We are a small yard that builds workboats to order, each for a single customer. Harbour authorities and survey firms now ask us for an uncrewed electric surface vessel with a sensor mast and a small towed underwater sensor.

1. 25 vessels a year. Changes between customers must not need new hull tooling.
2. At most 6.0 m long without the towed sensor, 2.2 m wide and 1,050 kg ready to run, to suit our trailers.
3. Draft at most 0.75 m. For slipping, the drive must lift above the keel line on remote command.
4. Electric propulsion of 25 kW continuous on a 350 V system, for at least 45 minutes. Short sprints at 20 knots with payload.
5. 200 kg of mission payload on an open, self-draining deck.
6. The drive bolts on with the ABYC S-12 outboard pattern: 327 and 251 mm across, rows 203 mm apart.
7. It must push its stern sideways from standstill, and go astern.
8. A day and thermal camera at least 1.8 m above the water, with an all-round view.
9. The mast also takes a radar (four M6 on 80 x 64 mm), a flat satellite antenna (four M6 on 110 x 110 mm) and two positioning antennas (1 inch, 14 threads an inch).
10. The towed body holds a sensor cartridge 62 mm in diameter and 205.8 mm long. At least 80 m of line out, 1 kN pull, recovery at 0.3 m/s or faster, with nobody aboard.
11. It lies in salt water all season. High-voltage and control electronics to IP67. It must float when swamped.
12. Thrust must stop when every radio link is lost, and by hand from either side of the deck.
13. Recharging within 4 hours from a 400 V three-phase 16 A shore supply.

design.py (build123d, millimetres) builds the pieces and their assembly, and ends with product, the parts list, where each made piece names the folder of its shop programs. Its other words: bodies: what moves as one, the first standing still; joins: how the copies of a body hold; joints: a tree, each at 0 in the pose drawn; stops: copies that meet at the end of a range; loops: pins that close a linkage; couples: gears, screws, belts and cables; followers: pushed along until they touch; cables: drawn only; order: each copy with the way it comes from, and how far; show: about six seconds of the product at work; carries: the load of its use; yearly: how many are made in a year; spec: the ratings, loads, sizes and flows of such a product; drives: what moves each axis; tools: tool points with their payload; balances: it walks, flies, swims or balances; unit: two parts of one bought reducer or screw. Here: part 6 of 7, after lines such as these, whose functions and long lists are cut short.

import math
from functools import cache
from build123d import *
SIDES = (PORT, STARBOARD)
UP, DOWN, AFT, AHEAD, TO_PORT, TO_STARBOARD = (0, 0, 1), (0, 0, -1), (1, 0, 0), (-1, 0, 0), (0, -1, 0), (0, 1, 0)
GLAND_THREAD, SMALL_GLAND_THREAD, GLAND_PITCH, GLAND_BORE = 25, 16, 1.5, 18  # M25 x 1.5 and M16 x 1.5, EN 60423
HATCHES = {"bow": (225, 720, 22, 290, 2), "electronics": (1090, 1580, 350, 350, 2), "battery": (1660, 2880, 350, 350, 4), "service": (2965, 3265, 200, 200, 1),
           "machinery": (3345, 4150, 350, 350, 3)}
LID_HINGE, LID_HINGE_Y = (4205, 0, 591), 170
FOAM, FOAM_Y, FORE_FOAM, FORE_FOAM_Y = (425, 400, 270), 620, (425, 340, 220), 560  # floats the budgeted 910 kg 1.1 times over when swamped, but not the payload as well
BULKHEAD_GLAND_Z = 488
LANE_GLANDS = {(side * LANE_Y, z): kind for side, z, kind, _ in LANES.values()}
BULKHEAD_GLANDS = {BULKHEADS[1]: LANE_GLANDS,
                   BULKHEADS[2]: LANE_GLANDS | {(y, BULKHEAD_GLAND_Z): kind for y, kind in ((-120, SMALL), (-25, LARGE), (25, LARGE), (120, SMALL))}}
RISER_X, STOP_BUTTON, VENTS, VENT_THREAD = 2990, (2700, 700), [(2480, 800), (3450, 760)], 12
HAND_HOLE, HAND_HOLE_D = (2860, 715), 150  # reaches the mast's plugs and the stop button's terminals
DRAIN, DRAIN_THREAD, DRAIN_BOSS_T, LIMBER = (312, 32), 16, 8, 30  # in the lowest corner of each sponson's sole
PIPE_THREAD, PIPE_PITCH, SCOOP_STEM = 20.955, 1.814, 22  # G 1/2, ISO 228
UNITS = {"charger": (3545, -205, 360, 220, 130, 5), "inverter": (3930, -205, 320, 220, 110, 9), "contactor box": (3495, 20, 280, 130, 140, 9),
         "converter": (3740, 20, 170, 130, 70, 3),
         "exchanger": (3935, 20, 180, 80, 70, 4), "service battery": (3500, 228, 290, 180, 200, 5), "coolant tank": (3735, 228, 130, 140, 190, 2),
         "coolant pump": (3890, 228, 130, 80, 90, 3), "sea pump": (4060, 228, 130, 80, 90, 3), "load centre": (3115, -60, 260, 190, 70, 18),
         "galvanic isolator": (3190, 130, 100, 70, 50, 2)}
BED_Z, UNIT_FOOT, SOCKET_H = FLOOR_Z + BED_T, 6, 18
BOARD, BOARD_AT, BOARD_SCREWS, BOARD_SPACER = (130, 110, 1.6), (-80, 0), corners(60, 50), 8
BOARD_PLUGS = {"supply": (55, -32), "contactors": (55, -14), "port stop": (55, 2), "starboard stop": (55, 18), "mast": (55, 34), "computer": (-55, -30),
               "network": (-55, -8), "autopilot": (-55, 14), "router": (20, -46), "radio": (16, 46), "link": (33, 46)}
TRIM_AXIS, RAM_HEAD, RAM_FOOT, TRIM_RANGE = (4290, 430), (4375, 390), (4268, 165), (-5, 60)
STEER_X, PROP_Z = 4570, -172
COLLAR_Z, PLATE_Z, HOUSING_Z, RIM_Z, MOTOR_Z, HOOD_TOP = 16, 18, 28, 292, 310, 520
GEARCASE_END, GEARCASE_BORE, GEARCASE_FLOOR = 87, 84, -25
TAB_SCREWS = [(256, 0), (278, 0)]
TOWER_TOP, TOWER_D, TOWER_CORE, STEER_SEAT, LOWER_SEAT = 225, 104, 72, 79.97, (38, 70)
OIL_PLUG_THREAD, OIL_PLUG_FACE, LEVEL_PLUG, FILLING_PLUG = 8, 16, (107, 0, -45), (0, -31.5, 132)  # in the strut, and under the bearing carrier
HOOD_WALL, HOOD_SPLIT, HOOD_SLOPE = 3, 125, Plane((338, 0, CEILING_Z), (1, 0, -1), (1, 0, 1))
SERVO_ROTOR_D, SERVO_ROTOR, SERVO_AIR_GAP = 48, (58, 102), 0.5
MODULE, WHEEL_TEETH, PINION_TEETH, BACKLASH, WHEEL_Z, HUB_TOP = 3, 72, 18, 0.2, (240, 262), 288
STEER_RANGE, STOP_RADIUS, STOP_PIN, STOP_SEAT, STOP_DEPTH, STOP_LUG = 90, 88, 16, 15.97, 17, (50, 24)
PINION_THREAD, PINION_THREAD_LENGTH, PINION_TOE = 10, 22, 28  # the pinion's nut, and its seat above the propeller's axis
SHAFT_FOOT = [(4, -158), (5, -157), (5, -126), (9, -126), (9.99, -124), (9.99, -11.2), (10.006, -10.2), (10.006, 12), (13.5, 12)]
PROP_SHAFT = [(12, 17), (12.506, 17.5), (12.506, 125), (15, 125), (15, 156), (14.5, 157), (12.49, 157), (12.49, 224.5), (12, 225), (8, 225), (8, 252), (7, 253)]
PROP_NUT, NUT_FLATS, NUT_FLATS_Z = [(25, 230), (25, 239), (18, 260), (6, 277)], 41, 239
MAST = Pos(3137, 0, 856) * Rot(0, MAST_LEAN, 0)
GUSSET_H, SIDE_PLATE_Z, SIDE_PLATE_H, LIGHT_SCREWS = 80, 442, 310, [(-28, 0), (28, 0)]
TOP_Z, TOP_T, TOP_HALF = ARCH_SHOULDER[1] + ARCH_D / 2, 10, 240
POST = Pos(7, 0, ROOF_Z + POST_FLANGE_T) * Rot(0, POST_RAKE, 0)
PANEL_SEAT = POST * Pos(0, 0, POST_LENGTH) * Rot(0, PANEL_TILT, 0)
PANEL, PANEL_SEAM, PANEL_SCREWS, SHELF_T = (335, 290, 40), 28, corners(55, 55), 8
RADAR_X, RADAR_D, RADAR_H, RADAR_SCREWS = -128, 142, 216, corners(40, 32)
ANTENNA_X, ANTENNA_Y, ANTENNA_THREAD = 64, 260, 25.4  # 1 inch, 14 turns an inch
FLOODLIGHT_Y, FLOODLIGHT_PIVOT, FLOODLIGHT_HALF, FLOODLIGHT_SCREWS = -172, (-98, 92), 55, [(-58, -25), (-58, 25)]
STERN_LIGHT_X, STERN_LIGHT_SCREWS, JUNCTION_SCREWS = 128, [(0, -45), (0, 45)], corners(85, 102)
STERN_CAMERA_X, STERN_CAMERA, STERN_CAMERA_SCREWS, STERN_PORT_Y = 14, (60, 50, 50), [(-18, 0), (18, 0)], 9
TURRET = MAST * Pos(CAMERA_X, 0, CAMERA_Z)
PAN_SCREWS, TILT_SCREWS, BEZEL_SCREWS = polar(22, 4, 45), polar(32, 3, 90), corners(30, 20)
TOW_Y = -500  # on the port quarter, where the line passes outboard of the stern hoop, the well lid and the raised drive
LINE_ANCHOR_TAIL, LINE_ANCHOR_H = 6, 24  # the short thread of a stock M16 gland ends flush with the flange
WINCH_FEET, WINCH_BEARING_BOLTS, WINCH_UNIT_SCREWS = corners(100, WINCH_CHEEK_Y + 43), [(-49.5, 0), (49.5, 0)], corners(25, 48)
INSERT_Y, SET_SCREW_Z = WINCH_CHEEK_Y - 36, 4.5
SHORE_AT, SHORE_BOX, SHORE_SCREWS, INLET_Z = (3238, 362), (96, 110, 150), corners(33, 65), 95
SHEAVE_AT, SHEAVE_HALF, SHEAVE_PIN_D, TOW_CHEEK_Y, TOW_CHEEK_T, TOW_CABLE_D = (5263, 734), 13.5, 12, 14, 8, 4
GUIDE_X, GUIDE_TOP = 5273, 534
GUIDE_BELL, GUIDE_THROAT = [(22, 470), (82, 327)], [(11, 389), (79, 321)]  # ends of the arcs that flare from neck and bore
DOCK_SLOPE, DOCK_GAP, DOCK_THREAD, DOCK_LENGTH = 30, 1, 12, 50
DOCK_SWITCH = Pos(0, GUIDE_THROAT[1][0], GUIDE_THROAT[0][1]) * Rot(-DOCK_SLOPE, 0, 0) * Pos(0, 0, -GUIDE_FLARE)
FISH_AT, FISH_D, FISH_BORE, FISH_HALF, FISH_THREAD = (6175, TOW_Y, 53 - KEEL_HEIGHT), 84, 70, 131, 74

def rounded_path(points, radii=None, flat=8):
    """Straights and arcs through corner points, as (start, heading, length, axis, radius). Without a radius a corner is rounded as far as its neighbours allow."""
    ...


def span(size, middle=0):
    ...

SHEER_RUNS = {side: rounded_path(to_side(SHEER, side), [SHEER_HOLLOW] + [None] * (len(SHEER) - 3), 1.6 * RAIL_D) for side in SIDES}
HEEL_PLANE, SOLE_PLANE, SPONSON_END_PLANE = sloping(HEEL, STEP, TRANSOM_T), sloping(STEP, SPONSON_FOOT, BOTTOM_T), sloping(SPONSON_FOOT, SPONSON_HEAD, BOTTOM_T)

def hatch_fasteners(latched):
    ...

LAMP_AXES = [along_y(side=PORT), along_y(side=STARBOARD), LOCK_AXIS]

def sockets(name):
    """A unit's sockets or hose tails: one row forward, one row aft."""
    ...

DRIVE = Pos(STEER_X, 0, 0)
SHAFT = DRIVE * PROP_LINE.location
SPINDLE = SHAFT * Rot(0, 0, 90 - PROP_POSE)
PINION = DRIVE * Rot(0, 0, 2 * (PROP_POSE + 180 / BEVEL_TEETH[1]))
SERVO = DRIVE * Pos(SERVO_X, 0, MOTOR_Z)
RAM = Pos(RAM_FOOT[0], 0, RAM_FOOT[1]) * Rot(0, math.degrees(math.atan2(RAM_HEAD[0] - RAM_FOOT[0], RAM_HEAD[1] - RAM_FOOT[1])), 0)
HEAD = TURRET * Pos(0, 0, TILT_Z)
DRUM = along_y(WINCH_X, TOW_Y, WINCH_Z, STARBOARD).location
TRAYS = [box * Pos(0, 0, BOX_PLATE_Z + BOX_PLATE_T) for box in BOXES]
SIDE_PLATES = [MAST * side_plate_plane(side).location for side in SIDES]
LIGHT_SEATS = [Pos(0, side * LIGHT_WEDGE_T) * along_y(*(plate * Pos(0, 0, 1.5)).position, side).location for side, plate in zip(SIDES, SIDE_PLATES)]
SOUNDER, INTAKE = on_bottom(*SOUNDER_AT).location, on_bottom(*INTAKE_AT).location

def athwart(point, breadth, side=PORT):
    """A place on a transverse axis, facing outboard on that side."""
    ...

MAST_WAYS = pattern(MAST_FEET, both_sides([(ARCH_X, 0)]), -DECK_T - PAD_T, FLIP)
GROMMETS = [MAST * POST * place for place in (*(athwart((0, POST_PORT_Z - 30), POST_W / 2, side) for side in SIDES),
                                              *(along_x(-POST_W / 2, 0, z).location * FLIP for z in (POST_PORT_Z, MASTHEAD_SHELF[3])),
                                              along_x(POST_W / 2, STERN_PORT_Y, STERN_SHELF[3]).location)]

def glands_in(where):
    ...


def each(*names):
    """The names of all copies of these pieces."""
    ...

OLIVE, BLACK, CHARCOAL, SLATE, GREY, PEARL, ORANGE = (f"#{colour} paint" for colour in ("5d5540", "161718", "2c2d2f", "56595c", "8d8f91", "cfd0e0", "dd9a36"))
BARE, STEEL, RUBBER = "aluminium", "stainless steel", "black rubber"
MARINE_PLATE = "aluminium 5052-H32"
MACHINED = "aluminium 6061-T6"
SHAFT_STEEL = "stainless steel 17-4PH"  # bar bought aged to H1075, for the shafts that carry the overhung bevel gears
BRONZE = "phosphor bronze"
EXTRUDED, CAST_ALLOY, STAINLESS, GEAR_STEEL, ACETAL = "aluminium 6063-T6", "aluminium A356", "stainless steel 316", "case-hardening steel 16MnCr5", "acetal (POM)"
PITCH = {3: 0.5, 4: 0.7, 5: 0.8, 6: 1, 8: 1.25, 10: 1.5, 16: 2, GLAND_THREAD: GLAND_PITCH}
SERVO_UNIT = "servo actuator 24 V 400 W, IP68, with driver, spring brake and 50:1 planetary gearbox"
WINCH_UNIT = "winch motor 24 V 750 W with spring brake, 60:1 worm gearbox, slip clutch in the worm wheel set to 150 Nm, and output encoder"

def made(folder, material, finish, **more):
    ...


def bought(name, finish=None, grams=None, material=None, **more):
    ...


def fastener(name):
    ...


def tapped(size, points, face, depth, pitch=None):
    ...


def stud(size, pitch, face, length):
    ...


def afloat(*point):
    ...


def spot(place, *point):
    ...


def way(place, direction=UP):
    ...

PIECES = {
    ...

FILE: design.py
    "Charging inlet": bought("charging inlet socket 400 V 16 A with cap, IP67", "black plastic", 450, threads=stud(GLAND_THREAD, GLAND_PITCH, 0, -11)),
    "Shore breaker": bought("four-pole circuit breaker 400 V 16 A with 30 mA type B residual-current trip, in a gasketed box, IP67", "#8d8f91 plastic", 1200, "PC V0",
                            threads=[{"male": False, "d": GLAND_THREAD, "pitch": GLAND_PITCH, "from": [0, SHORE_BOX[1] / 2, INLET_Z], "to": [0, SHORE_BOX[1] / 2 - 14, INLET_Z]}]),
    "Breaker screw": fastener("ISO4762 M6x16"),
    "Main switch": bought("battery main switch 24 V 275 A with lockable knob and flange gasket, IP67", "#c0281e plastic", 200, "PBT-GF30 V0"),
    "Switch screw": fastener("ISO7380 M5x16"),
    "Vent": bought("membrane vent M12 x 1.5", "black plastic", 4, threads=stud(VENT_THREAD, GLAND_PITCH, 0, -10)),
    "Drain plug": bought("drain bung M16 x 1.5 with seal", "black plastic", 6, threads=stud(DRAIN_THREAD, GLAND_PITCH, 0, -12)),
    "Water scoop": bought("through-hull scoop strainer G 1/2", "black plastic", 40, "PA6-GF30", threads=stud(PIPE_THREAD, PIPE_PITCH, 0, SCOOP_STEM)),
    "Scoop nut": bought("flanged back nut G 1/2", "black plastic", 10, "PA6-GF30", threads=tapped(PIPE_THREAD, [(0, 0)], 0, 9, PIPE_PITCH)),
    "Seacock": bought("seacock G 1/2 with hose tail, ISO 9093", "black plastic", 110, "PA6-GF30", threads=tapped(PIPE_THREAD, [(0, 0)], 0, 15, PIPE_PITCH)),
    "Earth tag": bought("tinned ring terminal M6 for 6 mm2", STEEL, 4, "copper"),
    "Earth screw": fastener("ISO4762 M6x10"),
    # Trim bracket
    "Bracket plate": made("bracket_plate", MARINE_PLATE, BLACK),
    "Bracket cheek": made("bracket_cheek", MARINE_PLATE, BLACK),
    "Ram lug": made("ram_lug", MARINE_PLATE, BLACK),
    "Transom bolt": fastener("ISO4017 M12x50"),
    "Transom washer": fastener("ISO7089 M12"),
    "Transom nut": fastener("ISO7040 M12"),
    "Pivot pin": made("pivot_pin", STAINLESS, STEEL),
    "Ram pin": made("ram_pin", STAINLESS, STEEL),
    "Keeper washer": made("keeper_washer", STAINLESS, STEEL),
    "Keeper screw": fastener("ISO4762 M8x20"),
    "Ram barrel": bought("electrohydraulic trim cylinder 24 V 500 W, bore 50, stroke 97, 39 kN, with check valves, impact relief and manual release", BLACK, 5000, MACHINED),
    "Ram rod": bought("electrohydraulic trim cylinder 24 V 500 W, bore 50, stroke 97, 39 kN, with check valves, impact relief and manual release", STEEL, 1350, STAINLESS),
    "Anode": bought("bolt-on aluminium anode", BARE, 95),
    "Trim sensor": bought("Hall angle sensor head, IP68", "black plastic", 60),
    "Bracket screw": fastener("ISO4762 M6x14"),
    # Drive head
    "Motor plate": made("motor_plate", MARINE_PLATE, BLACK),
    "Yoke arm": made("yoke_arm", MARINE_PLATE, BLACK),
    "Outer yoke arm": made("outer_yoke_arm", MARINE_PLATE, BLACK),
    "Tilt tube": made("tilt_tube", MACHINED, BLACK),
    "Pivot bush": made("pivot_bush", ACETAL, "black plastic"),
    "Trim code ring": bought("magnetic code ring segment 50 x 58, 180 degrees", STEEL, 20, STAINLESS),
    "Drive housing": made("drive_housing", CAST_ALLOY, BLACK),
    "Rim screw": fastener("ISO4762 M8x35"),
    "Rim dowel": fastener("ISO2338 6x24"),
    "Diamond dowel": bought("ground diamond dowel pin 6 m6 x 24", STEEL, material=STAINLESS),
    "Rim O-ring": bought("O-ring 395 x 2", RUBBER, 5, "rubber NBR"),
    "Motor O-ring": bought("ORING 100x2", material="rubber NBR"),
    "Servo O-ring": bought("ORING 66x2", material="rubber NBR"),
    "Ventilation plate": made("ventilation_plate", MARINE_PLATE, BLACK),
    "Plate screw": fastener("ISO10642 M6x20"),
    "Trim tab": bought("trim tab anode, aluminium", BARE, 55, threads=tapped(5, TAB_SCREWS, PLATE_Z, -8)),
    "Tab screw": fastener("ISO7380 M5x16"),
    "Motor hood": made("motor_hood", "PA12", CHARCOAL),
    "Servo hood": made("servo_hood", "PA12", CHARCOAL),
    "Hood screw": fastener("ISO7380 M5x16"),
    "Gland post": made("gland_post", MARINE_PLATE, BLACK),
    "Tail grip": made("tail_grip", "PA12", "#c9cacc paint"),
    "Tail grip screw": fastener("TAPPING 3.5x13"),
    "Motor stator": bought("liquid-cooled permanent-magnet motor 350 V, 25 kW, 40 kW peak at 5800 rpm, IP68, with resolver", BARE, 15500, MACHINED),
    "Motor rotor": bought("liquid-cooled permanent-magnet motor 350 V, 25 kW, 40 kW peak at 5800 rpm, IP68, with resolver", STEEL, 7000),
    "Motor screw": fastener("ISO4762 M8x20"),
    "Steering servo": bought(SERVO_UNIT, SLATE, 3000, MACHINED),
    "Servo rotor": bought(SERVO_UNIT, STEEL, 650),
    "Servo output": bought(SERVO_UNIT, STEEL, 800,
                           threads=tapped(8, [(0, 0)], WHEEL_Z[0] - MOTOR_Z + 0.5, 21)),
    "Servo screw": fastener("ISO4762 M6x20"),
    "Steering pinion": made("steering_pinion", GEAR_STEEL, "blackened steel"),
    "Steering gear": made("steering_gear", GEAR_STEEL, "blackened steel"),
    "Stop pin": fastener("ISO2338 16x32"),
    "Stop lug": made("stop_lug", MARINE_PLATE, BLACK),
    "Steering encoder": bought("absolute magnetic encoder head", "black plastic", 40),
    "Encoder screw": fastener("ISO4762 M6x14"),
    "Steering code ring": bought("magnetic code ring 100 x 132", STEEL, 150, STAINLESS),
    "Steering bearing outer ring": bought("ball bearing 6010-2RS, 50 x 80 x 16", STEEL, 177, "bearing steel 100Cr6"),
    "Steering bearing inner ring": bought("ball bearing 6010-2RS, 50 x 80 x 16", STEEL, 83, "bearing steel 100Cr6"),
    "Steering seal": bought("rotary shaft lip seal 55 x 80 x 7", RUBBER, 25, "rubber NBR"),
    # Leg
    "Leg": made("leg", CAST_ALLOY, BLACK),
    "Steering tube": made("steering_tube", STAINLESS, STEEL),
    "Steering spacer": made("steering_spacer", STAINLESS, STEEL),
    "Leg screw": fastener("ISO4762 M8x25"),
    "Leg dowel": fastener("ISO2338 10x22"),
    "Leg diamond dowel": bought("ground diamond dowel pin 10 m6 x 22", STEEL, material=STAINLESS),
    "Collar O-ring": bought("ORING 58x2", material="rubber NBR"),
    "Oil plug": bought("gearcase oil plug M8 with bonded seal", STEEL, 6, STAINLESS, threads=stud(OIL_PLUG_THREAD, PITCH[OIL_PLUG_THREAD], 0, -8)),
    "Steering key": bought("parallel key DIN 6885 A 14 x 9 x 56", STEEL, material="steel C45"),
    "Steering nut": bought("self-locking shaft nut M40 x 1.5", STEEL, 85, STAINLESS, threads=tapped(40, [(0, 0)], 0, 9, 1.5)),
    "Drive shaft": made("drive_shaft", SHAFT_STEEL, STEEL, threads=stud(PINION_THREAD, PITCH[PINION_THREAD], SHAFT_FOOT[0][1], PINION_THREAD_LENGTH)),
    "Pinion nut": fastener("ISO7040 M10"),
    "Shaft key": bought("parallel key DIN 6885 A 6 x 6 x 28", STEEL, material="steel C45"),
    "Thrust sleeve": made("thrust_sleeve", STAINLESS, STEEL),
    "Shaft bearing outer ring": bought("double-row angular contact bearing 3304-2RS, 20 x 52 x 22.2", STEEL, 150, "bearing steel 100Cr6"),
    "Shaft bearing inner ring": bought("double-row angular contact bearing 3304-2RS, 20 x 52 x 22.2", STEEL, 70, "bearing steel 100Cr6"),
    "Shaft seal": bought("rotary shaft lip seal 22 x 35 x 7", RUBBER, 8, "rubber NBR"),
    "Needle bearing": bought("needle roller bearing RNA 4906, 35 x 47 x 17", STEEL, 70, "bearing steel 100Cr6"),
    "Bevel pinion": bought("matched spiral bevel reducer set, 13 and 26 teeth, module 3, face 15, 35 degrees, case-hardened and lapped", STEEL, 310),
    "Crown gear": bought("matched spiral bevel reducer set, 13 and 26 teeth, module 3, face 15, 35 degrees, case-hardened and lapped", STEEL, 470),
    "Pinion shim": bought("steel shim ring 20 x 28, in steps of 0.05", STEEL, material="spring steel"),
    "Crown shim": bought("steel shim ring 25 x 31, in steps of 0.05", STEEL, material="spring steel"),
    "Propeller shaft": made("propeller_shaft", SHAFT_STEEL, STEEL, threads=stud(16, 2, PROP_SHAFT[-1][1], -24)),
    "Crown key": bought("parallel key DIN 6885 A 8 x 7 x 32", STEEL, material="steel C45"),
    "Propeller key": bought("parallel key DIN 6885 A 8 x 7 x 50", STEEL, material=STAINLESS),
    "Bearing carrier": made("bearing_carrier", MACHINED, BLACK),
    "Thrust bearing outer ring": bought("tapered roller bearing 32005 X, 25 x 47 x 15", STEEL, 78, "bearing steel 100Cr6"),
    "Thrust bearing inner ring": bought("tapered roller bearing 32005 X, 25 x 47 x 15", STEEL, 37, "bearing steel 100Cr6"),
    "Bearing spacer": made("bearing_spacer", STAINLESS, STEEL),
    "Propeller seal": bought("rotary shaft lip seal 30 x 47 x 7", RUBBER, 12, "rubber NBR"),
    "Carrier O-ring": bought("ORING 79x3", material="rubber NBR"),
    "Carrier screw": fastener("ISO4762 M5x20"),
    "Leg anode": bought("gearcase segment anode, aluminium", BARE, 140),
    "Leg anode screw": fastener("ISO4762 M5x16"),
    "Thrust washer": made("thrust_washer", STAINLESS, STEEL),
    "Propeller": made("propeller", BRONZE, BRONZE),
    "Propeller bush": bought("cushioned propeller slip bush 25 x 42 x 70, keyed, slips at 250 Nm", BRONZE, 330, BRONZE),
    "Propeller nut": made("propeller_nut", STAINLESS, STEEL, threads=tapped(16, [(0, 0)], PROP_NUT[0][1], 26, 2)),
    "Nut locking screw": fastener("ISO4762 M5x35"),
    # Mast
    "Mast base plate": made("mast_base_plate", MARINE_PLATE, BLACK),
    "Mast bolt": fastener("ISO4017 M10x25"),
    "Arch hoop": made("arch_hoop", MACHINED, BLACK),
    "Mast gusset": made("mast_gusset", MARINE_PLATE, BLACK),
    "Mast side plate": made("mast_side_plate", MARINE_PLATE, BLACK),
    "Mast rung": made("mast_rung", MARINE_PLATE, BLACK),
    "Mast rib": made("mast_rib", MARINE_PLATE, BLACK),
    "Top plate": made("top_plate", MARINE_PLATE, BLACK),
    "Post flange": made("post_flange", MARINE_PLATE, BLACK),
    "Post screw": fastener("ISO4017 M8x20"),
    "Post": made("post", EXTRUDED, BLACK),
    "Post grommet": bought("rubber grommet 13 x 20 x 3", RUBBER, 3, "rubber EPDM"),
    "Cable grommet": bought("push-in membrane grommet 18, for cables to 11", RUBBER, 2, "rubber EPDM"),
    "Blind grommet": bought("push-in blind grommet 18", RUBBER, 2, "rubber EPDM"),
    "Mast foot grommet": bought("push-in sleeve grommet 28 x 16, bore 18", RUBBER, 8, "rubber EPDM"),
    "Camera shelf": made("camera_shelf", MARINE_PLATE, BLACK),
    "Antenna arm": made("antenna_arm", MARINE_PLATE, BLACK),
    "Panel shelf": made("panel_shelf", MARINE_PLATE, BLACK),
    "Masthead shelf": made("masthead_shelf", MARINE_PLATE, BLACK),
    "Masthead light": bought("LED masthead light 24 V 3 W, white over 225 degrees", "#b5b5b5 plastic", 90),
    "Masthead screw": fastener("ISO4762 M6x12"),
    "Stern camera shelf": made("stern_camera_shelf", MARINE_PLATE, BLACK),
    "Stern camera": bought("fixed day and thermal camera pair 24 V 6 W, each 45 degrees wide, IP67", BLACK, 260, threads=tapped(6, STERN_CAMERA_SCREWS, 0, 12)),
    "Stern camera screw": fastener("ISO4762 M6x16"),
    "Satellite panel": bought("flat satellite antenna 24 V 60 W", "#c4c4c4 plastic", 2400, threads=tapped(6, PANEL_SCREWS, 0, 15)),
    "Panel screw": fastener("ISO4762 M6x16"),
    "Radar": bought("compact scanning radar 24 V 25 W", "#d6d6d6 plastic", 3200, threads=tapped(6, RADAR_SCREWS, 0, 14)),
    "Radar screw": fastener("ISO4762 M6x20"),
    "Antenna": bought("positioning antenna, 1-14 socket", "white plastic", 320, threads=tapped(ANTENNA_THREAD, [(0, 0)], 0, 24, 1.814)),
    "Radio aerial": bought("dome antenna with two feeds, 868 MHz and cellular, 1-14 socket", "black plastic", 300, threads=tapped(ANTENNA_THREAD, [(0, 0)], 0, 24, 1.814)),
    "Antenna mount": bought("antenna stud mount 1-14 with coaxial feed-through", BARE, 220, threads=stud(ANTENNA_THREAD, 1.814, 0, TOP_T + 20)),
    "Junction unit": bought("mast junction box with Ethernet switch, positioning receiver and heading sensor 24 V 10 W, IP67", "#8e8e8e plastic", 1900,
                            threads=tapped(6, JUNCTION_SCREWS, 0, -14)),
    "Junction screw": fastener("ISO7380 M6x20"),
    "Floodlight bracket": made("floodlight_bracket", MARINE_PLATE, "#c9cacc paint"),
    "Floodlight": bought("LED floodlight 24 V 30 W, IP68", CHARCOAL, 900, MACHINED,
                         threads=[{"male": False, "d": 6, "pitch": 1, "from": list(axis.offset(FLOODLIGHT_HALF - 4).origin),
                                   "to": list(axis.offset(FLOODLIGHT_HALF - 18).origin)} for axis in LAMP_AXES]),
    "Floodlight screw": fastener("ISO4762 M6x14"),
    "Stern light": bought("LED stern light 24 V 2 W", "#b5b5b5 plastic", 120),
    "Stern light screw": fastener("ISO4762 M6x12"),
    "Port light": bought("LED side light 24 V 2 W, red", "#d8481f plastic", 70, threads=tapped(4, LIGHT_SCREWS, 0, 10)),
    "Starboard light": bought("LED side light 24 V 2 W, green", "#1f9a55 plastic", 70, threads=tapped(4, LIGHT_SCREWS, 0, 10)),
    "Light screw": fastener("ISO4762 M4x12"),
    "Port wedge": made("port_wedge", "PA12", BLACK),
    "Starboard wedge": made("starboard_wedge", "PA12", BLACK),
    "Wedge screw": fastener("TAPPING 3.5x13"),
    # Camera turret
    "Turret base": made("turret_base", "PA12", PEARL),
    "Turret insert": bought("INSERT M6x10"),
    "Turret screw": fastener("ISO4762 M6x16"),
    "Pan stator": bought("hollow-shaft gimbal motor 88 x 26, 24 V, 1.2 Nm, with encoder and driver", "copper", 460, threads=tapped(4, PAN_SCREWS, 8, 8)),
    "Pan rotor": bought("hollow-shaft gimbal motor 88 x 26, 24 V, 1.2 Nm, with encoder and driver", BLACK, 260, threads=tapped(4, PAN_SCREWS, 34, -7.5)),
    "Pan stator screw": fastener("ISO4762 M4x10"),
    "Pan rotor screw": fastener("ISO4762 M4x12"),
    "Pan bearing outer ring": bought("sealed stainless thin ball bearing W 61816-2RS, 80 x 100 x 10", STEEL, 102, "stainless steel 420"),
    "Pan bearing inner ring": bought("sealed stainless thin ball bearing W 61816-2RS, 80 x 100 x 10", STEEL, 48, "stainless steel 420"),
    "Pan seal": bought("low-friction rotary shaft lip seal 85 x 100 x 7, with its stainless running sleeve", RUBBER, 22, "rubber FKM"),
    "Pan slip ring": bought("capsule slip ring 12.5, 12 ways, with Ethernet", BLACK, 10, MACHINED),
    "Pan slip ring rotor": bought("capsule slip ring 12.5, 12 ways, with Ethernet", BARE, 4, MACHINED),
    "Turret yoke": made("turret_yoke", "PA12", PEARL),
    "Turret bung": bought("push-in blind grommet 9", RUBBER, 0.5, "rubber EPDM"),
    "Tilt stator": bought("hollow-shaft gimbal motor 50 x 30, 24 V, 0.5 Nm, IP67 at the shaft, with encoder and driver", BLACK, 190),
    "Tilt rotor": bought("hollow-shaft gimbal motor 50 x 30, 24 V, 0.5 Nm, IP67 at the shaft, with encoder and driver", STEEL, 120),
    "Tilt O-ring": bought("ORING 50x3", material="rubber EPDM"),
    "Turret cap": made("turret_cap", "PA12", PEARL),
    "Turret cap screw": fastener("TAPPING 2.9x16"),
    "Camera head": made("camera_head", "PA12", PEARL),
    "Camera bezel": made("camera_bezel", "PA12", PEARL),
    "Bezel screw": fastener("TAPPING 2.9x16"),
    "Daylight camera": bought("zoom block camera 24 V 4 W", BLACK, 190),
    "Daylight window": bought("coated glass window, 2 thick", "#1a2230 plastic", 3, "glass"),
    "Thermal camera": bought("thermal camera core 640 x 512, 1 W", BLACK, 45),
    "Thermal window": bought("coated germanium window, 2 thick", "#1a2230 plastic", 3, "glass"),
    # Winch and towing gear
    "Winch bed": made("winch_bed", MARINE_PLATE, GREY),
    "Gland plate": made("gland_plate", MARINE_PLATE, GREY),
    "Winch cheek": made("winch_cheek", MARINE_PLATE, BLACK),
    "Winch bolt": fastener("ISO4017 M8x16"),
    "Flange bearing": bought("sealed stainless flange bearing UCFL 205 with set screws", STEEL, 520, STAINLESS),
    "Flange bearing inner ring": bought("sealed stainless flange bearing UCFL 205 with set screws", STEEL, 110, STAINLESS,
                                        threads=[{"male": False, "d": 5, "pitch": PITCH[5], "from": [17, 0, SET_SCREW_Z], "to": [12, 0, SET_SCREW_Z]}]),
    "Bearing set screw": bought("cup-point set screw M5 x 5", STEEL, material=STAINLESS, threads=stud(5, PITCH[5], 0, 5)),
    "Bearing bolt": fastener("ISO4017 M14x40"),
    "Bearing nut": fastener("ISO7040 M14"),
    "Drum barrel": made("drum_barrel", MACHINED, BLACK),
    "Drum flange": made("drum_flange", MARINE_PLATE, BLACK),
    "Drum hub": made("drum_hub", MACHINED, BLACK),
    "Line anchor": bought("strain-relief gland M16 x 1.5 with a clamping cone for 4 mm aramid line, holds 4 kN", STEEL, 55, STAINLESS,
                          threads=stud(SMALL_GLAND_THREAD, GLAND_PITCH, 0, -LINE_ANCHOR_TAIL)),
    "Drum shaft": made("drum_shaft", STAINLESS, STEEL),
    "Drum bolt": fastener("ISO4762 M8x65"),
    "Drum nut": fastener("ISO7040 M8"),
    "Winch key": bought("parallel key DIN 6885 A 8 x 7 x 50, winch", STEEL, material=STAINLESS),
    "Winch gearmotor": bought(WINCH_UNIT, CHARCOAL, 8200, MACHINED,
                              threads=tapped(8, WINCH_UNIT_SCREWS, 0, 18)),
    "Winch worm wheel": bought(WINCH_UNIT, STEEL, 1300),
    "Winch slip ring": bought("shaft-end slip ring 25, 8 ways, IP67", CHARCOAL, 650, MACHINED, threads=tapped(8, WINCH_UNIT_SCREWS, 0, 18)),
    "Winch slip ring rotor": bought("shaft-end slip ring 25, 8 ways, IP67", "brass", 200),
    "Winch screw": fastener("ISO4762 M8x20"),
    "Cable coil": bought("aramid tow line 4 mm with four-wire core, breaks at 6 kN, 100 m", "#33363a plastic", 1900, "TPU"),
    "Towing seat": made("towing_seat", MARINE_PLATE, GREY),
    "Towing knee": made("towing_knee", MARINE_PLATE, GREY),
    "Sheave base": made("sheave_base", MARINE_PLATE, GREY),
    "Sheave cheek": made("sheave_cheek", MARINE_PLATE, GREY),
    "Towing screw": fastener("ISO4762 M8x25"),
    "Sheave": made("sheave", ACETAL, "#0f5a4c plastic"),
    "Sheave bush": bought("self-lubricating bronze bush 12 x 18 x 25", BRONZE, material=BRONZE),
    "Load pin": bought("load-measuring axle pin 12, 5 kN, with radio link", STEEL, 90, STAINLESS, threads=stud(10, 1.5, 0.3 - TOW_CHEEK_Y - TOW_CHEEK_T, -14.3)),
    "Load pin nut": fastener("ISO7040 M10"),
    "Cable guide": made("cable_guide", MACHINED, BLACK),
    "Dock switch": bought("flush all-metal inductive proximity sensor M12 x 1, 4 mm on aluminium, 24 V, IP68", STEEL, 30, STAINLESS,
                          threads=stud(DOCK_THREAD, 1, DOCK_GAP, 38)),
    "Dock switch nut": bought("thin lock nut M12 x 1", STEEL, 4, STAINLESS, threads=tapped(DOCK_THREAD, [(0, 0)], 0, 4, 1)),
    "Towed housing": made("towed_housing", MACHINED, ORANGE, threads=[*tapped(FISH_THREAD, [(0, 0)], 113, -13, 1.5), *tapped(FISH_THREAD, [(0, 0)], -113, 13, 1.5)]),
    "Towed cap": made("towed_cap", MACHINED, ORANGE, threads=stud(FISH_THREAD, 1.5, -28, 11)),
    "Towed O-ring": bought("ORING 73x2", material="rubber EPDM"),
    "Towed sensor": bought("hydrophone and magnetometer cartridge 24 V 3 W", SLATE, 1100),
    "Sensor potting": bought("acoustic polyurethane potting resin, poured under vacuum", "#b9852f plastic", 170, "TPU"),
    "Tow termination": bought("load-bearing wet connector M16 with O-ring and 2.5 kN weak link", STEEL, 90, STAINLESS, threads=stud(16, 2, 0, -16)),
    "Depth sensor": bought("pressure sensor M16 with O-ring", STEEL, 35, STAINLESS, threads=stud(16, 2, 0, -16)),
}


def joined(how, pieces, *others):
    """Every copy of the first piece is joined to every copy of the others."""
    return [[a, b, how] for a in each(pieces) for b in each(*others)]


def paired(how, pieces, *others):
    """The copies of the first piece are shared out in consecutive runs among those of the others."""
    first, second = each(pieces), each(*others)
    return [[a, second[k * len(second) // len(first)], how] for k, a in enumerate(first)]


def hands(name):
    return f"Port {name}", f"Starboard {name}"


FRAMES = ["Bow frame", "Collision bulkhead", "Fore frame", "Fore bulkhead", "Frame A", "Frame B", "Aft bulkhead", "Frame C", "Frame D"]
# Welds are MIG on the hull and TIG on mast, brackets and drum; glue is marine polyurethane, or epoxy on code rings and in the turret.
# Screws without a lock nut are set with thread locker. Transom bolts, mast feet, turret caps and bezel are bedded in sealant, which is not drawn
# Lip seals are drawn without the oversize that they are sold with; the turret's inserts are heat-set, and the winch slip ring has set screws
JOINS = [
    *joined("weld", "Keel", "Heel plate", *FRAMES, *hands("bottom"), *hands("lower side"), *hands("upper side")),
    *joined("weld", "Transom", "Heel plate", "Transom doubler", "Well wall", "Sponson sole", "Inner stringer", "Outer stringer", "Machinery bed"),
    *paired("weld", "Inner stringer", *hands("bottom")), *paired("weld", "Outer stringer", *hands("bottom")),
    *(join for name in FRAMES[3:] for join in joined("weld", name, "Inner stringer", "Outer stringer")),
    *(join for name in [*FRAMES, "Transom"] for join in joined("weld", name, *hands("bottom"), *hands("lower side"), *hands("upper side"))),
    *([f"{hand} {a}-1", f"{hand} {b}-1", "weld"] for hand in ("Port", "Starboard")
      for a, b in (("bottom", "chine flat"), ("strake", "chine flat"), ("chine flat", "lower side"), ("lower side", "upper side"), ("upper side", "gunwale"),
                   ("gunwale", "side deck"), ("side deck", "coaming"), ("gunwale", "rail"), ("rubbing strip", "upper side"))),
    *(join for name in ("Sponson sole", "Sponson end", "Sponson frame") for join in paired("weld", name, "Well wall") + paired("weld", name, *hands("lower side"))),
    *paired("weld", "Sponson sole", *hands("bottom")), *paired("weld", "Sponson end", *hands("upper side")), *joined("weld", "Heel plate", *hands("bottom")),
    *paired("weld", "Sponson sole", *hands("chine flat")), *paired("weld", "Sponson end", "Sponson sole"), *paired("weld", "Sponson end", *hands("gunwale")),
    *paired("weld", "Scupper tube", *hands("chine flat")), *joined("weld", "Scupper tube", "Deck"), *paired("glue", "Scupper valve", "Scupper tube"),
    *paired("weld", "Drain boss", "Sponson sole"),
    *(join for name in hands("chine flat") for join in joined("weld", name, "Collision bulkhead", "Fore bulkhead", "Aft bulkhead", "Transom")),
    *joined("weld", "Collision bulkhead", *hands("gunwale"), *hands("side deck"), *hands("coaming")), *joined("weld", "Transom", *hands("gunwale")),
    *joined("weld", "Deck", "Sponson end", "Sponson frame", "Towing knee", *hands("side deck")), *joined("weld", "Stern beam", "Towing knee", "Towing seat", "Stern track"),
    *joined("weld", "Towing knee", "Sponson end-1"), *paired("weld", "Hull anode", "Well wall"),
    *joined("weld", "Foredeck", "Bow cleat doubler"), *paired("weld", "Stern cleat doubler", *hands("side deck")),
    *joined("weld", "Machinery bed", "Aft bulkhead", "Frame C", "Frame D"), *joined("weld", "Electronics bed", "Fore frame", "Fore bulkhead"),
    *joined("weld", "Battery bearer", "Fore bulkhead", "Frame A", "Frame B", "Aft bulkhead"), *joined("weld", "Pump seat", "Keel"),
    *joined("weld", "Deck", *FRAMES[1:], "Transom", "Well wall", "Stern beam", *hands("upper side"), *hands("gunwale"), *hands("coaming"), "Electronics hatch rim",
            "Battery hatch rim", "Service hatch rim", "Machinery hatch rim", "Hoop seat", "Winch bed", "Gland plate", "Towing seat", "Fixed hinge leaf"),
    *joined("weld", "Foredeck", "Collision bulkhead", "Bow frame", *hands("gunwale"), *hands("side deck"), "Bow hatch rim"),
    *joined("weld", "Well lid", "Moving hinge leaf"), *paired("weld", "Pad eye", "Well wall-2", "Well lid"), *joined("weld", "Stern beam", "Well wall"),
    *paired("weld", "Mast doubler", *hands("side deck")), *paired("weld", "Platform skirt", *hands("gunwale")),
    *paired("weld", "Rail post", *hands("gunwale")), *paired("weld", "Rail post", *hands("rail")),
    *paired("weld", "Cleat leg", "Foredeck", "Foredeck", *hands("side deck")), *paired("weld", "Cleat leg", "Cleat horn"),
    *joined("weld", "Stern hoop", "Hoop flange"),
    *paired("weld", "Hatch stiffener", "Electronics hatch", *["Battery hatch"] * 3, *["Machinery hatch"] * 2),
    *paired("weld", "Hatch handle", "Electronics hatch", "Battery hatch", "Machinery hatch"),
    *joined("glue", "Foredeck", "Bow hatch gasket"), *joined("glue", "Deck", "Electronics hatch gasket", "Battery hatch gasket", "Service hatch gasket", "Machinery hatch gasket"),
    *([f"{hand} fender-1", f"{hand} gunwale-1", "snap"] for hand in ("Port", "Starboard")), *joined("snap", "Stern track", "Stern fender", "Quarter fender"),
    *joined("glue", "Bow cap", *hands("gunwale")), *joined("glue", "Port corner cap", "Port gunwale"), *joined("glue", "Corner cap", "Starboard gunwale"),
    *paired("glue", "Inspection port", *hands("coaming")), *joined("glue", "Sensor potting", "Towed housing", "Towed sensor"),
    *joined("glue", "Deck", "Buoyancy block", "Fore buoyancy block"), *joined("glue", "Starboard bottom", "Echo sounder", "Water scoop"),
    *joined("weld", "Bracket plate", "Bracket cheek", "Ram lug"), *joined("weld", "Yoke arm", "Motor plate", "Tilt tube"),
    *joined("weld", "Outer yoke arm", "Motor plate", "Tilt tube"),
    *joined("press", "Pivot bush", "Tilt tube"), *joined("glue", "Trim code ring", "Tilt tube"), *joined("press", "Stop pin", "Steering gear"),
    *joined("weld", "Stop lug", "Motor plate"), *joined("weld", "Gland post", "Motor plate"),
    *joined("press", "Drive housing", "Steering bearing outer ring", "Steering seal", "Rim dowel", "Diamond dowel"), *joined("press", "Propeller", "Propeller bush"),
    *joined("press", "Steering tube", "Steering bearing inner ring", "Shaft seal"), *joined("glue", "Steering code ring", "Steering gear"),
    *joined("press", "Leg", "Needle bearing", "Leg dowel", "Leg diamond dowel"), *joined("press", "Drive shaft", "Shaft bearing inner ring"),
    *joined("press", "Bearing carrier", "Thrust bearing outer ring", "Propeller seal"), *joined("press", "Propeller shaft", "Thrust bearing inner ring"),
    *joined("weld", "Arch hoop", "Mast base plate", "Mast gusset", "Mast side plate", "Mast rung", "Mast rib", "Top plate"), *paired("weld", "Mast gusset", "Mast base plate"),
    *paired("weld", "Mast side plate", "Mast rib"), *joined("weld", "Post", "Post flange", "Camera shelf", "Antenna arm", "Panel shelf", "Masthead shelf", "Stern camera shelf"),
    *joined("press", "Turret base", "Turret insert"), *joined("glue", "Turret base", "Pan bearing outer ring", "Pan seal"),
    *joined("glue", "Turret yoke", "Pan bearing inner ring"), *joined("glue", "Camera head", "Tilt rotor"),
    *joined("glue", "Pan slip ring", "Turret base"), *joined("glue", "Pan slip ring rotor", "Turret yoke"),
    *joined("glue", "Camera bezel", "Daylight window", "Thermal window"),
    *joined("weld", "Drum barrel", "Drum flange"), *paired("weld", "Drum hub", "Drum flange"),
    *joined("press", "Drum shaft", "Winch slip ring rotor"), *joined("linked", "Cable coil", "Drum barrel"),
    *joined("weld", "Sheave cheek", "Sheave base", "Cable guide"), *joined("press", "Sheave bush", "Sheave"),
    *paired("press", "Cable grommet", "Arch hoop-1", "Arch hoop-1", "Top plate", "Arch hoop-2"), *joined("press", "Blind grommet", "Arch hoop-2"),
    *joined("press", "Turret bung", "Turret yoke"), *paired("press", "Mast foot grommet", "Mast doubler"), *paired("press", "Frame grommet", "Frame A", "Frame B"),
]


def put(*names, way=UP, travel=120):
    return {"put": each(*names), "from": list(way), "travel": travel}


def via(names, *moves):
    return {"put": each(*names), "path": [list(move) for move in moves]}


def start(*names):
    return {"put": each(*names)}


def group(name, *steps_of_group):
    return {"group": name, "steps": list(steps_of_group)}


def outboard(port, starboard=None, travel=120, rise=0):
    """The port copy goes on from port, the other from starboard."""
    return [put(name, way=(0, side, rise), travel=travel) for side, name in zip(SIDES, each(port, starboard) if starboard else each(port))]


MAST_UP, MAST_DOWN, MAST_AHEAD = way(MAST), way(MAST, DOWN), way(MAST, AHEAD)
LIFT, SINK = (0, 0, 1100), (0, 0, -900)
HULL_ORDER = [
    start("Keel"), put(*FRAMES, travel=1000), put("Heel plate", way=AFT), put("Transom", way=AFT), put("Inner stringer", "Outer stringer", way=DOWN, travel=500),
    put("Pump seat", "Battery bearer", "Electronics bed", travel=1000), put("Machinery bed", travel=1000), put("Transom doubler", travel=900),
    put("Well wall", way=AFT), put("Sponson sole", way=DOWN, travel=300), put("Drain boss", "Sponson frame", travel=900), put("Sponson end", way=AFT, travel=600),
    *outboard(*hands("chine flat"), 1000), put("Scupper tube", travel=600),
    put(*hands("bottom"), way=DOWN, travel=800), *outboard(*hands("lower side"), 1000), *outboard(*hands("upper side"), 1000),
    put(*hands("strake"), way=DOWN, travel=600), put("Deck", travel=600), *outboard(*hands("gunwale"), 800, 2), put("Stern beam", way=AFT),
    put("Platform skirt", "Towing knee", way=DOWN, travel=600), put("Stern track", way=AFT), *outboard(*hands("rubbing strip"), 400),
    *(via([name], (0, -side * 40, 0), SINK) for name, side in zip(each("Hull anode"), SIDES)),
    put(*hands("coaming"), travel=500), group("foredeck", start("Foredeck"), put("Bow cleat doubler", way=DOWN)), put("@foredeck"),
    *(step for k, hand in enumerate(hands("side deck"), 1) for step in (group(hand, start(hand), put(f"Mast doubler-{k}", f"Stern cleat doubler-{k}", way=DOWN, travel=400)),
            put(f"@{hand}", travel=500))),
    put(*(f"{name.capitalize()} hatch rim" for name in HATCHES), "Hoop seat", "Winch bed", "Gland plate", "Towing seat", "Rail post", "Cleat leg", travel=600),
    put(*hands("rail"), "Cleat horn", travel=500),
    via(["Pad eye-1"], (0, -40, 0), SINK),
    group("lid", start("Well lid"), put("Pad eye-2", way=DOWN), *(put(f"Fixed hinge leaf-{k}", f"Moving hinge leaf-{k}") for k in (1, 2))), put("@lid", travel=600),

    *(put(name, way=tuple(-SHEER_RUNS[side][0][1]), travel=160) for name, side in zip(("Port corner cap", "Corner cap"), SIDES)),
    put("Bow cap", way=AHEAD, travel=220), put("Bow cap screw"), *outboard(*hands("fender"), 1000), put("Stern fender", "Quarter fender", way=AFT),
    put("Drain plug", way=tuple(SOLE_PLANE.z_dir), travel=300), put("Scupper valve", travel=600),
    *(via(glands_in((x, side)), (reach, 0, 0), (0, -side * 200, 0), LIFT) for x, reach in zip(BULKHEAD_GLANDS, (-120, 120)) for side in SIDES),
    *(via([name for name, (y, _) in zip(each("Frame grommet"), 2 * list(LANE_GLANDS)) if y * side > 0], (30, 0, 0), (0, -side * 230, 0), LIFT) for side in SIDES),
    via(["Hose union"], (150, 0, 0), (0, 200, 0), LIFT), via(["Bay drain"], (120, 0, 0), LIFT),
    via(glands_in("transom"), (70, 0, 0), SINK), put(*glands_in("deck"), "Main switch", travel=600),
    put("Shore breaker", travel=600), put("Breaker screw", "Switch screw", travel=600), via(["Charging inlet"], (0, 30, 0), LIFT),
    *(via([name], Vector(MAST_DOWN) * 25, Vector(HAND_HOLE[0], place.position.Y, HAND_HOLE[1]) - spot(place, 0, 0, 25), (0, -place.position.Y / 4, 0), LIFT)
      for name, place in zip(each("Mast foot grommet"), MAST_WAYS)),
    *(via([*glands_in(side), f"Stop button-{half + 1}", f"Inspection port-{half + 1}", *each("Vent")[2 * half:2 * half + 2]], (0, -side * 80, 0), LIFT)
      for half, side in enumerate(SIDES)),
    *(via([f"Buoyancy block-{2 * bay + half + 1}"], (0, -side * FOAM_Y, 0), (shift, 0, 0), LIFT) for bay, shift in enumerate((-10, -100, 480, 50, -120))
      for half, side in enumerate(SIDES)),
    *(via([name], (0, -side * FORE_FOAM_Y, 0), (200, 0, 0), LIFT) for name, side in zip(each("Fore buoyancy block"), SIDES)),
    put("Water scoop", way=way(INTAKE, DOWN)), *(via([name], Vector(way(INTAKE)) * 40, LIFT) for name in ("Scoop nut", "Seacock")),
    put("Earth tag-1", travel=1000), put("Earth screw-1", travel=1000),
    put("Echo sounder", way=way(SOUNDER, DOWN), travel=200), via(["Sounder nut"], Vector(way(SOUNDER)) * 60, (0, 0, 200), (0, -150, 0), LIFT),
]
DRIVE_ORDER = [
    group("propeller shaft", start("Propeller shaft"), put("Thrust bearing outer ring-2", "Thrust bearing inner ring-2", way=AHEAD),
          put("Bearing spacer", way=AHEAD)),
    group("cartridge", start("Bearing carrier"), put("@propeller shaft", way=AFT, travel=160),
          put("Thrust bearing outer ring-1", "Thrust bearing inner ring-1", way=AHEAD),
          put("Propeller seal-1", way=AFT, travel=140), put("Propeller seal-2", way=AFT, travel=140), put("Carrier O-ring", way=AHEAD),
          put("Crown shim", way=AHEAD), put("Crown key", way=way(SPINDLE, AFT)),
          put("Crown gear", way=AHEAD), put("Keeper washer-5", way=AHEAD), put("Keeper screw-5", way=AHEAD)),
    group("vertical shaft", start("Drive shaft"), put("Shaft bearing outer ring", "Shaft bearing inner ring", way=DOWN, travel=200),
          put("Pinion shim", way=DOWN, travel=200), put("Thrust sleeve", way=DOWN, travel=200), put("Shaft key-1", way=way(PINION, AFT))),
    group("steering tube", start("Steering tube"), put("Shaft seal", way=DOWN)),
    group("leg", start("Leg"), put("Needle bearing", "Leg dowel", "Leg diamond dowel", "Collar O-ring", travel=160), via(["Bevel pinion"], (0, 0, -52), (200, 0, 0)),
          put("@vertical shaft", travel=220), via(["Pinion nut"], (0, 0, -18), (200, 0, 0)),
          put("@cartridge", way=AFT, travel=200), put("Carrier screw", way=AFT, travel=200),
          put("@steering tube", travel=360), put("Leg screw", travel=360), put("Oil plug-1", way=AFT), put("Oil plug-2", way=DOWN),
          put("Leg anode", way=AFT, travel=200), put("Leg anode screw", way=AFT, travel=200)),
    group("propeller", start("Propeller"), put("Propeller bush", way=AFT)),
    group("bracket", start("Bracket plate"), put("Bracket cheek", "Ram lug", way=AFT), put("Trim sensor", "Anode", "Earth tag-2", way=AFT),
          put("Bracket screw", "Earth screw-2", way=AFT)),
    group("yoke", start("Motor plate"), put("Yoke arm", "Gland post"), put("Stop lug", way=DOWN), put("Tilt tube", way=TO_PORT, travel=260),
          *outboard("Outer yoke arm"), put("Trim code ring", way=AHEAD), *outboard("Pivot bush"),
          put("Motor O-ring", "Servo O-ring", "Earth tag-3", *glands_in("drive head")),
          put("Earth screw-3", travel=200),
          put("Steering encoder", way=DOWN), put("Encoder screw", way=DOWN), put("Steering servo", "Servo output", "Servo rotor", travel=260), put("Servo screw", travel=200),
          put("Steering pinion", way=DOWN), put("Keeper washer-4", way=DOWN), put("Keeper screw-4", way=DOWN)),
    group("servo hood", start("Servo hood"), put("Tail grip", way=tuple(HOOD_SLOPE.z_dir)), put("Tail grip screw", way=tuple(-HOOD_SLOPE.z_dir), travel=200)),
    group("drive", start("Drive housing"), put("Steering bearing outer ring-1", "Steering bearing inner ring-1", way=DOWN), put("Steering seal-2", way=DOWN),
          put("Steering seal-1", way=DOWN),
          group("ventilation plate", start("Ventilation plate"), put("Trim tab", way=DOWN), put("Tab screw")), put("@ventilation plate", way=DOWN),
          put("Plate screw", way=DOWN),
          put("@leg", way=DOWN, travel=420), put("Steering spacer", travel=300), put("Steering bearing outer ring-2", "Steering bearing inner ring-2", travel=160),
          via(["Steering key"], (12, 0, 0), (0, 0, 160)),
          group("steering gear", start("Steering gear"), put("Stop pin", "Steering code ring")), put("@steering gear", travel=160),
          put("Steering nut", "Rim O-ring", "Rim dowel", "Diamond dowel"),
          put("Shaft key-2", way=way(PINION, AFT), travel=400), put("@yoke", travel=160), put("Rim screw", travel=220),
          *(put(*glands_in(("gland post", side)), way=(0, side, 0)) for side in SIDES),
          put("Motor stator", "Motor rotor", travel=200), put("Motor screw", travel=220), put("Motor hood", travel=240), put("@servo hood", travel=240),
          put("Hood screw", travel=240),
          put("Thrust washer", way=AFT, travel=260), via(["Propeller key"], Vector(way(SPINDLE, AFT)) * 10, (260, 0, 0)), put("@propeller", way=AFT, travel=260),
          put("Propeller nut", way=AFT, travel=200), put("Nut locking screw", way=AFT, travel=200),
          put("Ram barrel", "Ram rod", way=way(RAM, DOWN), travel=400), put("Ram pin-2", way=TO_PORT, travel=240), put("Keeper washer-3", way=TO_STARBOARD),
          put("Keeper screw-3", way=TO_STARBOARD, travel=140),
          put("@bracket", way=AHEAD), put("Pivot pin", "Ram pin-1", way=TO_PORT, travel=340),
          put("Keeper washer-1", "Keeper washer-2", way=TO_STARBOARD, travel=180), put("Keeper screw-1", "Keeper screw-2", way=TO_STARBOARD, travel=180)),
    via(["@drive"], (80, 0, 0), SINK), via(["Transom bolt"], (-56, 0, 0), (0, 0, 70), (-70, 0, 0), LIFT),
    via(["Transom washer"], (30, 0, 0)), via(["Transom nut"], (30, 0, 0)),
]
EQUIPMENT_ORDER = [
    via(["Bilge pump"], (0, 0, 200), (-60, 0, 0), LIFT), put("Pump screw", travel=1100),
    put(*(name.capitalize() for name in UNITS), "Traction battery", travel=1000), put("Unit screw", "Battery screw", travel=1000),
    put("Electronics box", "Radio box", travel=800), put("Box screw", "Mounting plate", travel=800),
    put("Mounting screw", "Board spacer", "Mission computer", "Network switch", "Autopilot", "Router", "Radio", travel=800),
    put("Stop board", travel=800), put("Module screw", travel=800), put("Box lid", travel=800), put("Box lid screw", travel=800),
    put(*(f"{name.capitalize()} hatch gasket" for name in HATCHES), "Latch socket", travel=600), put("Bow hatch", "Service hatch", travel=600),
    *(step for k, (name, stiffeners, vents) in enumerate((("Electronics hatch", (1,), (1,)), ("Battery hatch", (2, 3, 4), (2, 3)), ("Machinery hatch", (5, 6), (4,))))
      for step in (group(name, start(name), put(*(f"Hatch stiffener-{n}" for n in stiffeners), way=DOWN),
                         put(f"Hatch handle-{2 * k + 1}", f"Hatch handle-{2 * k + 2}"), put(*(f"Ventilator-{n}" for n in vents)),
                         put(*(f"Ventilator nut-{n}" for n in vents), way=DOWN)), put(f"@{name}", travel=600))),
    put("Hatch screw", travel=600),
    *(put(name, travel=600) | {"turn": {"at": afloat(place.position), "axis": UP, "angle": 90}} for name, place in zip(each("Latch stud"), hatch_fasteners(latched=True))),
]
TOWING_ORDER = [
    *(group(f"winch cheek {k}", start(f"Winch cheek-{k}"), put(f"Flange bearing-{k}", f"Flange bearing inner ring-{k}", way=(0, -side, 0)),
            put(f"Bearing bolt-{2 * k - 1}", f"Bearing bolt-{2 * k}", way=(0, -side, 0)),
            put(f"Bearing nut-{2 * k - 1}", f"Bearing nut-{2 * k}", way=(0, side, 0))) for k, side in enumerate(SIDES, 1)),
    group("drum", start("Drum barrel"), *outboard("Drum flange"), *outboard("Drum hub"), put("Line anchor", way=TO_PORT)),
    group("winch", start("Drum shaft"), put("@winch cheek 2", way=TO_STARBOARD, travel=200), put("Winch key", way=AHEAD, travel=200),
          put("Winch gearmotor", "Winch worm wheel", way=TO_STARBOARD),
          put(*each("Winch screw")[4:], way=TO_PORT), put("@drum", way=TO_PORT, travel=460), put("Drum bolt", way=AHEAD, travel=200),
          put("Drum nut", way=AFT, travel=200),
          group("slip ring cheek", start("@winch cheek 1"), put("Winch slip ring", "Winch slip ring rotor", way=TO_PORT),
                put(*each("Winch screw")[:4], way=TO_STARBOARD)),
          put("@slip ring cheek", way=TO_PORT, travel=200), put("Bearing set screw", travel=200), {"put": ["Cable coil-1"], "in_place": "wound"}),
    put("@winch", travel=600), via(["Winch bolt"], (0, 0, 30)),
    group("stern hoop", start("Stern hoop"), put("Hoop flange", way=DOWN)), put("@stern hoop", travel=600), put("Hoop screw", travel=600),
    group("bushed sheave", start("Sheave"), put("Sheave bush", way=TO_PORT)),
    group("sheave", start("Sheave base"), put("Sheave cheek", travel=200), put("Cable guide", way=DOWN), put("@bushed sheave"), put("Load pin", way=TO_STARBOARD),
          put("Load pin nut", way=TO_PORT), group("dock switch", start("Dock switch"), put("Dock switch nut", way=way(DOCK_SWITCH, DOWN))),
          put("@dock switch", way=way(DOCK_SWITCH))),
    put("@sheave", way=AFT, travel=220), put("Towing screw", travel=600),
    *(group(f"towed cap {k}", start(f"Towed cap-{k}"), put(f"Towed O-ring-{k}", way=inward), put(fitting, way=out))
      for k, inward, out, fitting in ((1, AFT, AHEAD, "Tow termination"), (2, AHEAD, AFT, "Depth sensor"))),
    group("towed body", start("Towed housing"), put("@towed cap 1", way=AHEAD), put("Towed sensor", way=AFT, travel=260),
          {"put": ["Sensor potting-1"], "in_place": "poured"}, put("@towed cap 2", way=AFT)),
    put("@towed body", way=AFT),
]
MAST_ORDER = [
    group("camera head", start("Camera head"), put("Daylight camera", "Thermal camera", way=MAST_AHEAD), put("Camera bezel", way=MAST_AHEAD),
          put("Bezel screw", "Daylight window", "Thermal window", way=MAST_AHEAD)),
    group("turret", start("Turret base"), put("Turret insert", way=MAST_DOWN), put("Pan stator", "Pan rotor", way=MAST_UP), put("Pan stator screw", way=MAST_DOWN),
          put("Pan bearing outer ring", "Pan bearing inner ring", way=MAST_UP), put("Pan seal", way=MAST_UP),
          put("Turret yoke", way=MAST_UP), put("Pan rotor screw", way=MAST_UP, travel=300), put("Turret bung", way=MAST_UP, travel=160),
          put("Pan slip ring", "Pan slip ring rotor", way=MAST_DOWN), put("@camera head", way=MAST_UP, travel=160), *outboard("Tilt O-ring"),
          *(step for k, side in enumerate(SIDES, 1) for step in (put(f"Tilt stator-{k}", f"Tilt rotor-{k}", way=(0, side, 0)),
                  put(f"Turret cap-{k}", way=(0, side, 0)), put(*each("Turret cap screw")[3 * k - 3:3 * k], way=(0, side, 0))))),
    group("post", start("Post"), put("Post flange", way=MAST_DOWN), put("Camera shelf", way=way(MAST * POST), travel=460),
          put("Antenna arm", way=way(MAST * POST), travel=460), put("Panel shelf", way=MAST_UP),
          put("Masthead shelf", way=AHEAD), put("Stern camera shelf", way=AFT),
          *(put(name, way=way(place), travel=320) for name, place in zip(each("Post grommet"), GROMMETS))),
    group("mast", start("Arch hoop-1"), put("Mast base plate", way=MAST_DOWN), put("Mast gusset", "Mast rung", "Mast rib", way=way(MAST, AFT), travel=400),
          put("Mast side plate", way=way(MAST, AFT), travel=400),
          put("Arch hoop-2", way=way(MAST, AFT)), put("Top plate", way=MAST_UP),
          put("Cable grommet-1", "Cable grommet-2", way=way(MAST, AFT), travel=30), put("Blind grommet", "Cable grommet-4", way=MAST_AHEAD, travel=30),
          put("Cable grommet-3", way=MAST_UP), put("Antenna mount-3", way=MAST_DOWN), put("Radio aerial", way=MAST_UP),
          put("Radar", "Stern light", "Floodlight bracket", way=MAST_UP), put("Radar screw", way=MAST_DOWN), put("Junction unit", way=MAST_DOWN),
          put("Junction screw", "Stern light screw", "Floodlight screw-1", "Floodlight screw-2", way=MAST_UP, travel=260),
          put("Floodlight", way=MAST_UP, travel=200), *outboard("Floodlight screw-3", "Floodlight screw-4", 20),
          put("Floodlight screw-5", way=TO_STARBOARD, travel=20),
          *(step for k, (light, wedge, seat, plate) in enumerate(zip(hands("light"), hands("wedge"), LIGHT_SEATS, SIDE_PLATES))
            for step in (group(light, start(wedge), put(light, way=way(seat)), put(*each("Light screw")[2 * k:2 * k + 2], way=way(seat, DOWN))),
                         put(f"@{light}", way=way(plate)), put(*each("Wedge screw")[2 * k:2 * k + 2], way=way(plate, DOWN)))),
          put("@post", way=MAST_UP, travel=260), put("Post screw", way=MAST_UP, travel=40), via(["@turret"], Vector(MAST_UP) * 10, Vector(MAST_AHEAD) * 300),
          put("Turret screw", way=MAST_DOWN, travel=30),
          put("Antenna mount-1", "Antenna mount-2", way=MAST_DOWN, travel=60), put("Antenna", way=MAST_UP, travel=400), put("Satellite panel", way=MAST_UP),
          *(via(each("Panel screw")[half::2], Vector(way(MAST * PANEL_SEAT, DOWN)) * 40, (0, side * 300, 0)) for half, side in enumerate(SIDES)),
          put("Masthead light"), put("Masthead screw"),
          put("Stern camera", way=AFT), put("Stern camera screw", way=DOWN, travel=40)),
    put("@mast", way=MAST_UP, travel=400), put("Mast bolt", way=MAST_UP),
]

BODIES = {
    "hull": [],
    "drive head": each("Motor plate", "Yoke arm", "Outer yoke arm", "Rim dowel", "Diamond dowel",
                       "Tilt tube", "Pivot bush", "Trim code ring", "Ram pin-2", "Keeper washer-3", "Keeper screw-3", "Drive housing",
                       "Rim screw", "Ventilation plate", "Plate screw", "Trim tab", "Tab screw",
                       "Motor hood", "Servo hood", "Hood screw", "Gland post", "Tail grip", "Tail grip screw", "Motor stator", "Motor screw", "Steering servo",
                       "Servo screw", "Stop lug", "Steering encoder", "Encoder screw",
                       "Steering bearing outer ring", "Steering seal", "Rim O-ring", "Motor O-ring", "Servo O-ring", "Earth tag-3", "Earth screw-3",
                       *glands_in("drive head"), *(gland for side in SIDES for gland in glands_in(("gland post", side)))),
    "leg": each("Leg", "Steering tube", "Steering spacer", "Leg anode", "Leg anode screw", "Leg screw", "Leg dowel", "Steering key", "Steering nut", "Steering gear", "Steering code ring",
                "Leg diamond dowel", "Steering bearing inner ring", "Shaft bearing outer ring", "Shaft seal", "Needle bearing",
                "Bearing carrier", "Thrust bearing outer ring", "Propeller seal", "Carrier O-ring", "Carrier screw", "Collar O-ring", "Oil plug", "Stop pin"),
    "steering pinion": each("Servo output", "Steering pinion", "Keeper washer-4", "Keeper screw-4"),
    "servo rotor": each("Servo rotor"),
    "vertical shaft": each("Motor rotor", "Drive shaft", "Shaft key", "Thrust sleeve", "Pinion shim", "Shaft bearing inner ring", "Bevel pinion", "Pinion nut"),
    "propeller": each("Propeller shaft", "Crown gear", "Crown key", "Propeller key", "Thrust bearing inner ring", "Bearing spacer", "Thrust washer", "Propeller",
                      "Propeller bush", "Crown shim", "Propeller nut", "Nut locking screw", "Keeper washer-5", "Keeper screw-5"),
    "ram barrel": each("Ram barrel"),
    "ram rod": each("Ram rod"),
    "lid": each("Well lid", "Moving hinge leaf", "Pad eye-2"),
    "turret": each("Turret yoke", "Pan rotor", "Pan rotor screw", "Pan bearing inner ring", "Pan slip ring rotor", "Tilt stator", "Turret cap", "Turret cap screw",
                   "Turret bung", "Tilt O-ring"),
    "camera": each("Camera head", "Camera bezel", "Bezel screw", "Tilt rotor", "Daylight camera", "Thermal camera", "Daylight window", "Thermal window"),
    "drum": each("Drum barrel", "Drum flange", "Drum hub", "Drum shaft", "Drum bolt", "Drum nut", "Winch key", "Winch worm wheel", "Winch slip ring rotor",
                 "Flange bearing inner ring", "Bearing set screw", "Cable coil", "Line anchor"),
    "sheave": each("Sheave", "Sheave bush"),
    "towed body": each("Towed housing", "Towed cap", "Towed O-ring", "Towed sensor", "Sensor potting", "Tow termination", "Depth sensor"),
}


def joint(name, on, moves, at, axis, limits=None, kind="hinge", **more):
    return {"name": name, "type": kind, "on": on, "moves": moves, "at": afloat(at), "axis": list(axis)} | ({"range": list(limits)} if limits else {}) | more


GUIDE_MOUTH = (GUIDE_X, TOW_Y, GUIDE_THROAT[1][1])
JOINTS = [
    joint("trim", "hull", "drive head", athwart(TRIM_AXIS, 0).position, TO_PORT, TRIM_RANGE),
    joint("steering", "drive head", "leg", (STEER_X, 0, LOWER_SEAT[1]), UP, span(2 * STEER_RANGE)),
    joint("propeller", "leg", "propeller", spot(SHAFT, 0, 0, GEARCASE_END), AFT),
    joint("motor", "leg", "vertical shaft", DRIVE.position, UP),
    joint("servo", "drive head", "steering pinion", SERVO.position, UP),
    joint("servo motor", "drive head", "servo rotor", spot(SERVO, 0, 0, SERVO_ROTOR[0]), UP),
    joint("ram swing", "hull", "ram barrel", RAM.position, TO_PORT, (-2, 12)),
    joint("ram stroke", "ram barrel", "ram rod", RAM.position, way(RAM), (-10, 87), "slide"),
    joint("lid", "hull", "lid", LID_HINGE, TO_PORT, (0, 60)),
    joint("pan", "hull", "turret", TURRET.position, MAST_UP),
    joint("tilt", "turret", "camera", HEAD.position, TO_STARBOARD, (-90, 90)),
    joint("winch", "hull", "drum", DRUM.position, TO_STARBOARD),
    joint("sheave", "hull", "sheave", (SHEAVE_AT[0], TOW_Y, SHEAVE_AT[1]), TO_STARBOARD),
    joint("tow", "hull", "towed body", GUIDE_MOUTH, DOWN, (-1110, 90000), "cord"),
]


def lead(diameter, colour, *route):
    """A cable or hose through corner points, with round bends. A body's name holds for the points after it; a number is the radius of the bend before it."""
    body, owners, points, radii = "hull", [], [], []
    for item in route:
        if isinstance(item, str):
            body = item
        elif isinstance(item, int):
            radii[-1] = item
        else:
            owners.append(body)
            points.append(Vector(item))
            radii.append(3.6 * diameter)
    runs = rounded_path(points, radii[1:-1])
    through = [[owners[(k + 1) // 2], afloat(run[0]), list(run[1])] for k, run in enumerate(runs)] + [[owners[-1], afloat(points[-1]), list(runs[-1][1])]]
    return {"d": diameter, "finish": f"{colour} rubber", "through": through}


def riser(name, k, z):
    """From a unit's socket straight up to a height."""
    x, y, _, _, height, _ = UNITS[name]
    foot = Vector(x, y, BED_Z + height + SOCKET_H) + Vector(sockets(name)[k])
    return [foot, Vector(foot.X, foot.Y, z)]


def jumper(diameter, colour, first, second, z):
    return lead(diameter, colour, *riser(*first, z), *riser(*second, z)[::-1])


def in_box(box, x, y, height, z=BULKHEAD_GLAND_Z):
    foot = spot(TRAYS[box], x, y, height)
    return [foot, Vector(foot.X, foot.Y, z)]


def plug(name, z=BULKHEAD_GLAND_Z):
    return in_box(1, BOARD_AT[0] + BOARD_PLUGS[name][0], BOARD_PLUGS[name][1], BOARD_SPACER + BOARD[2], z)
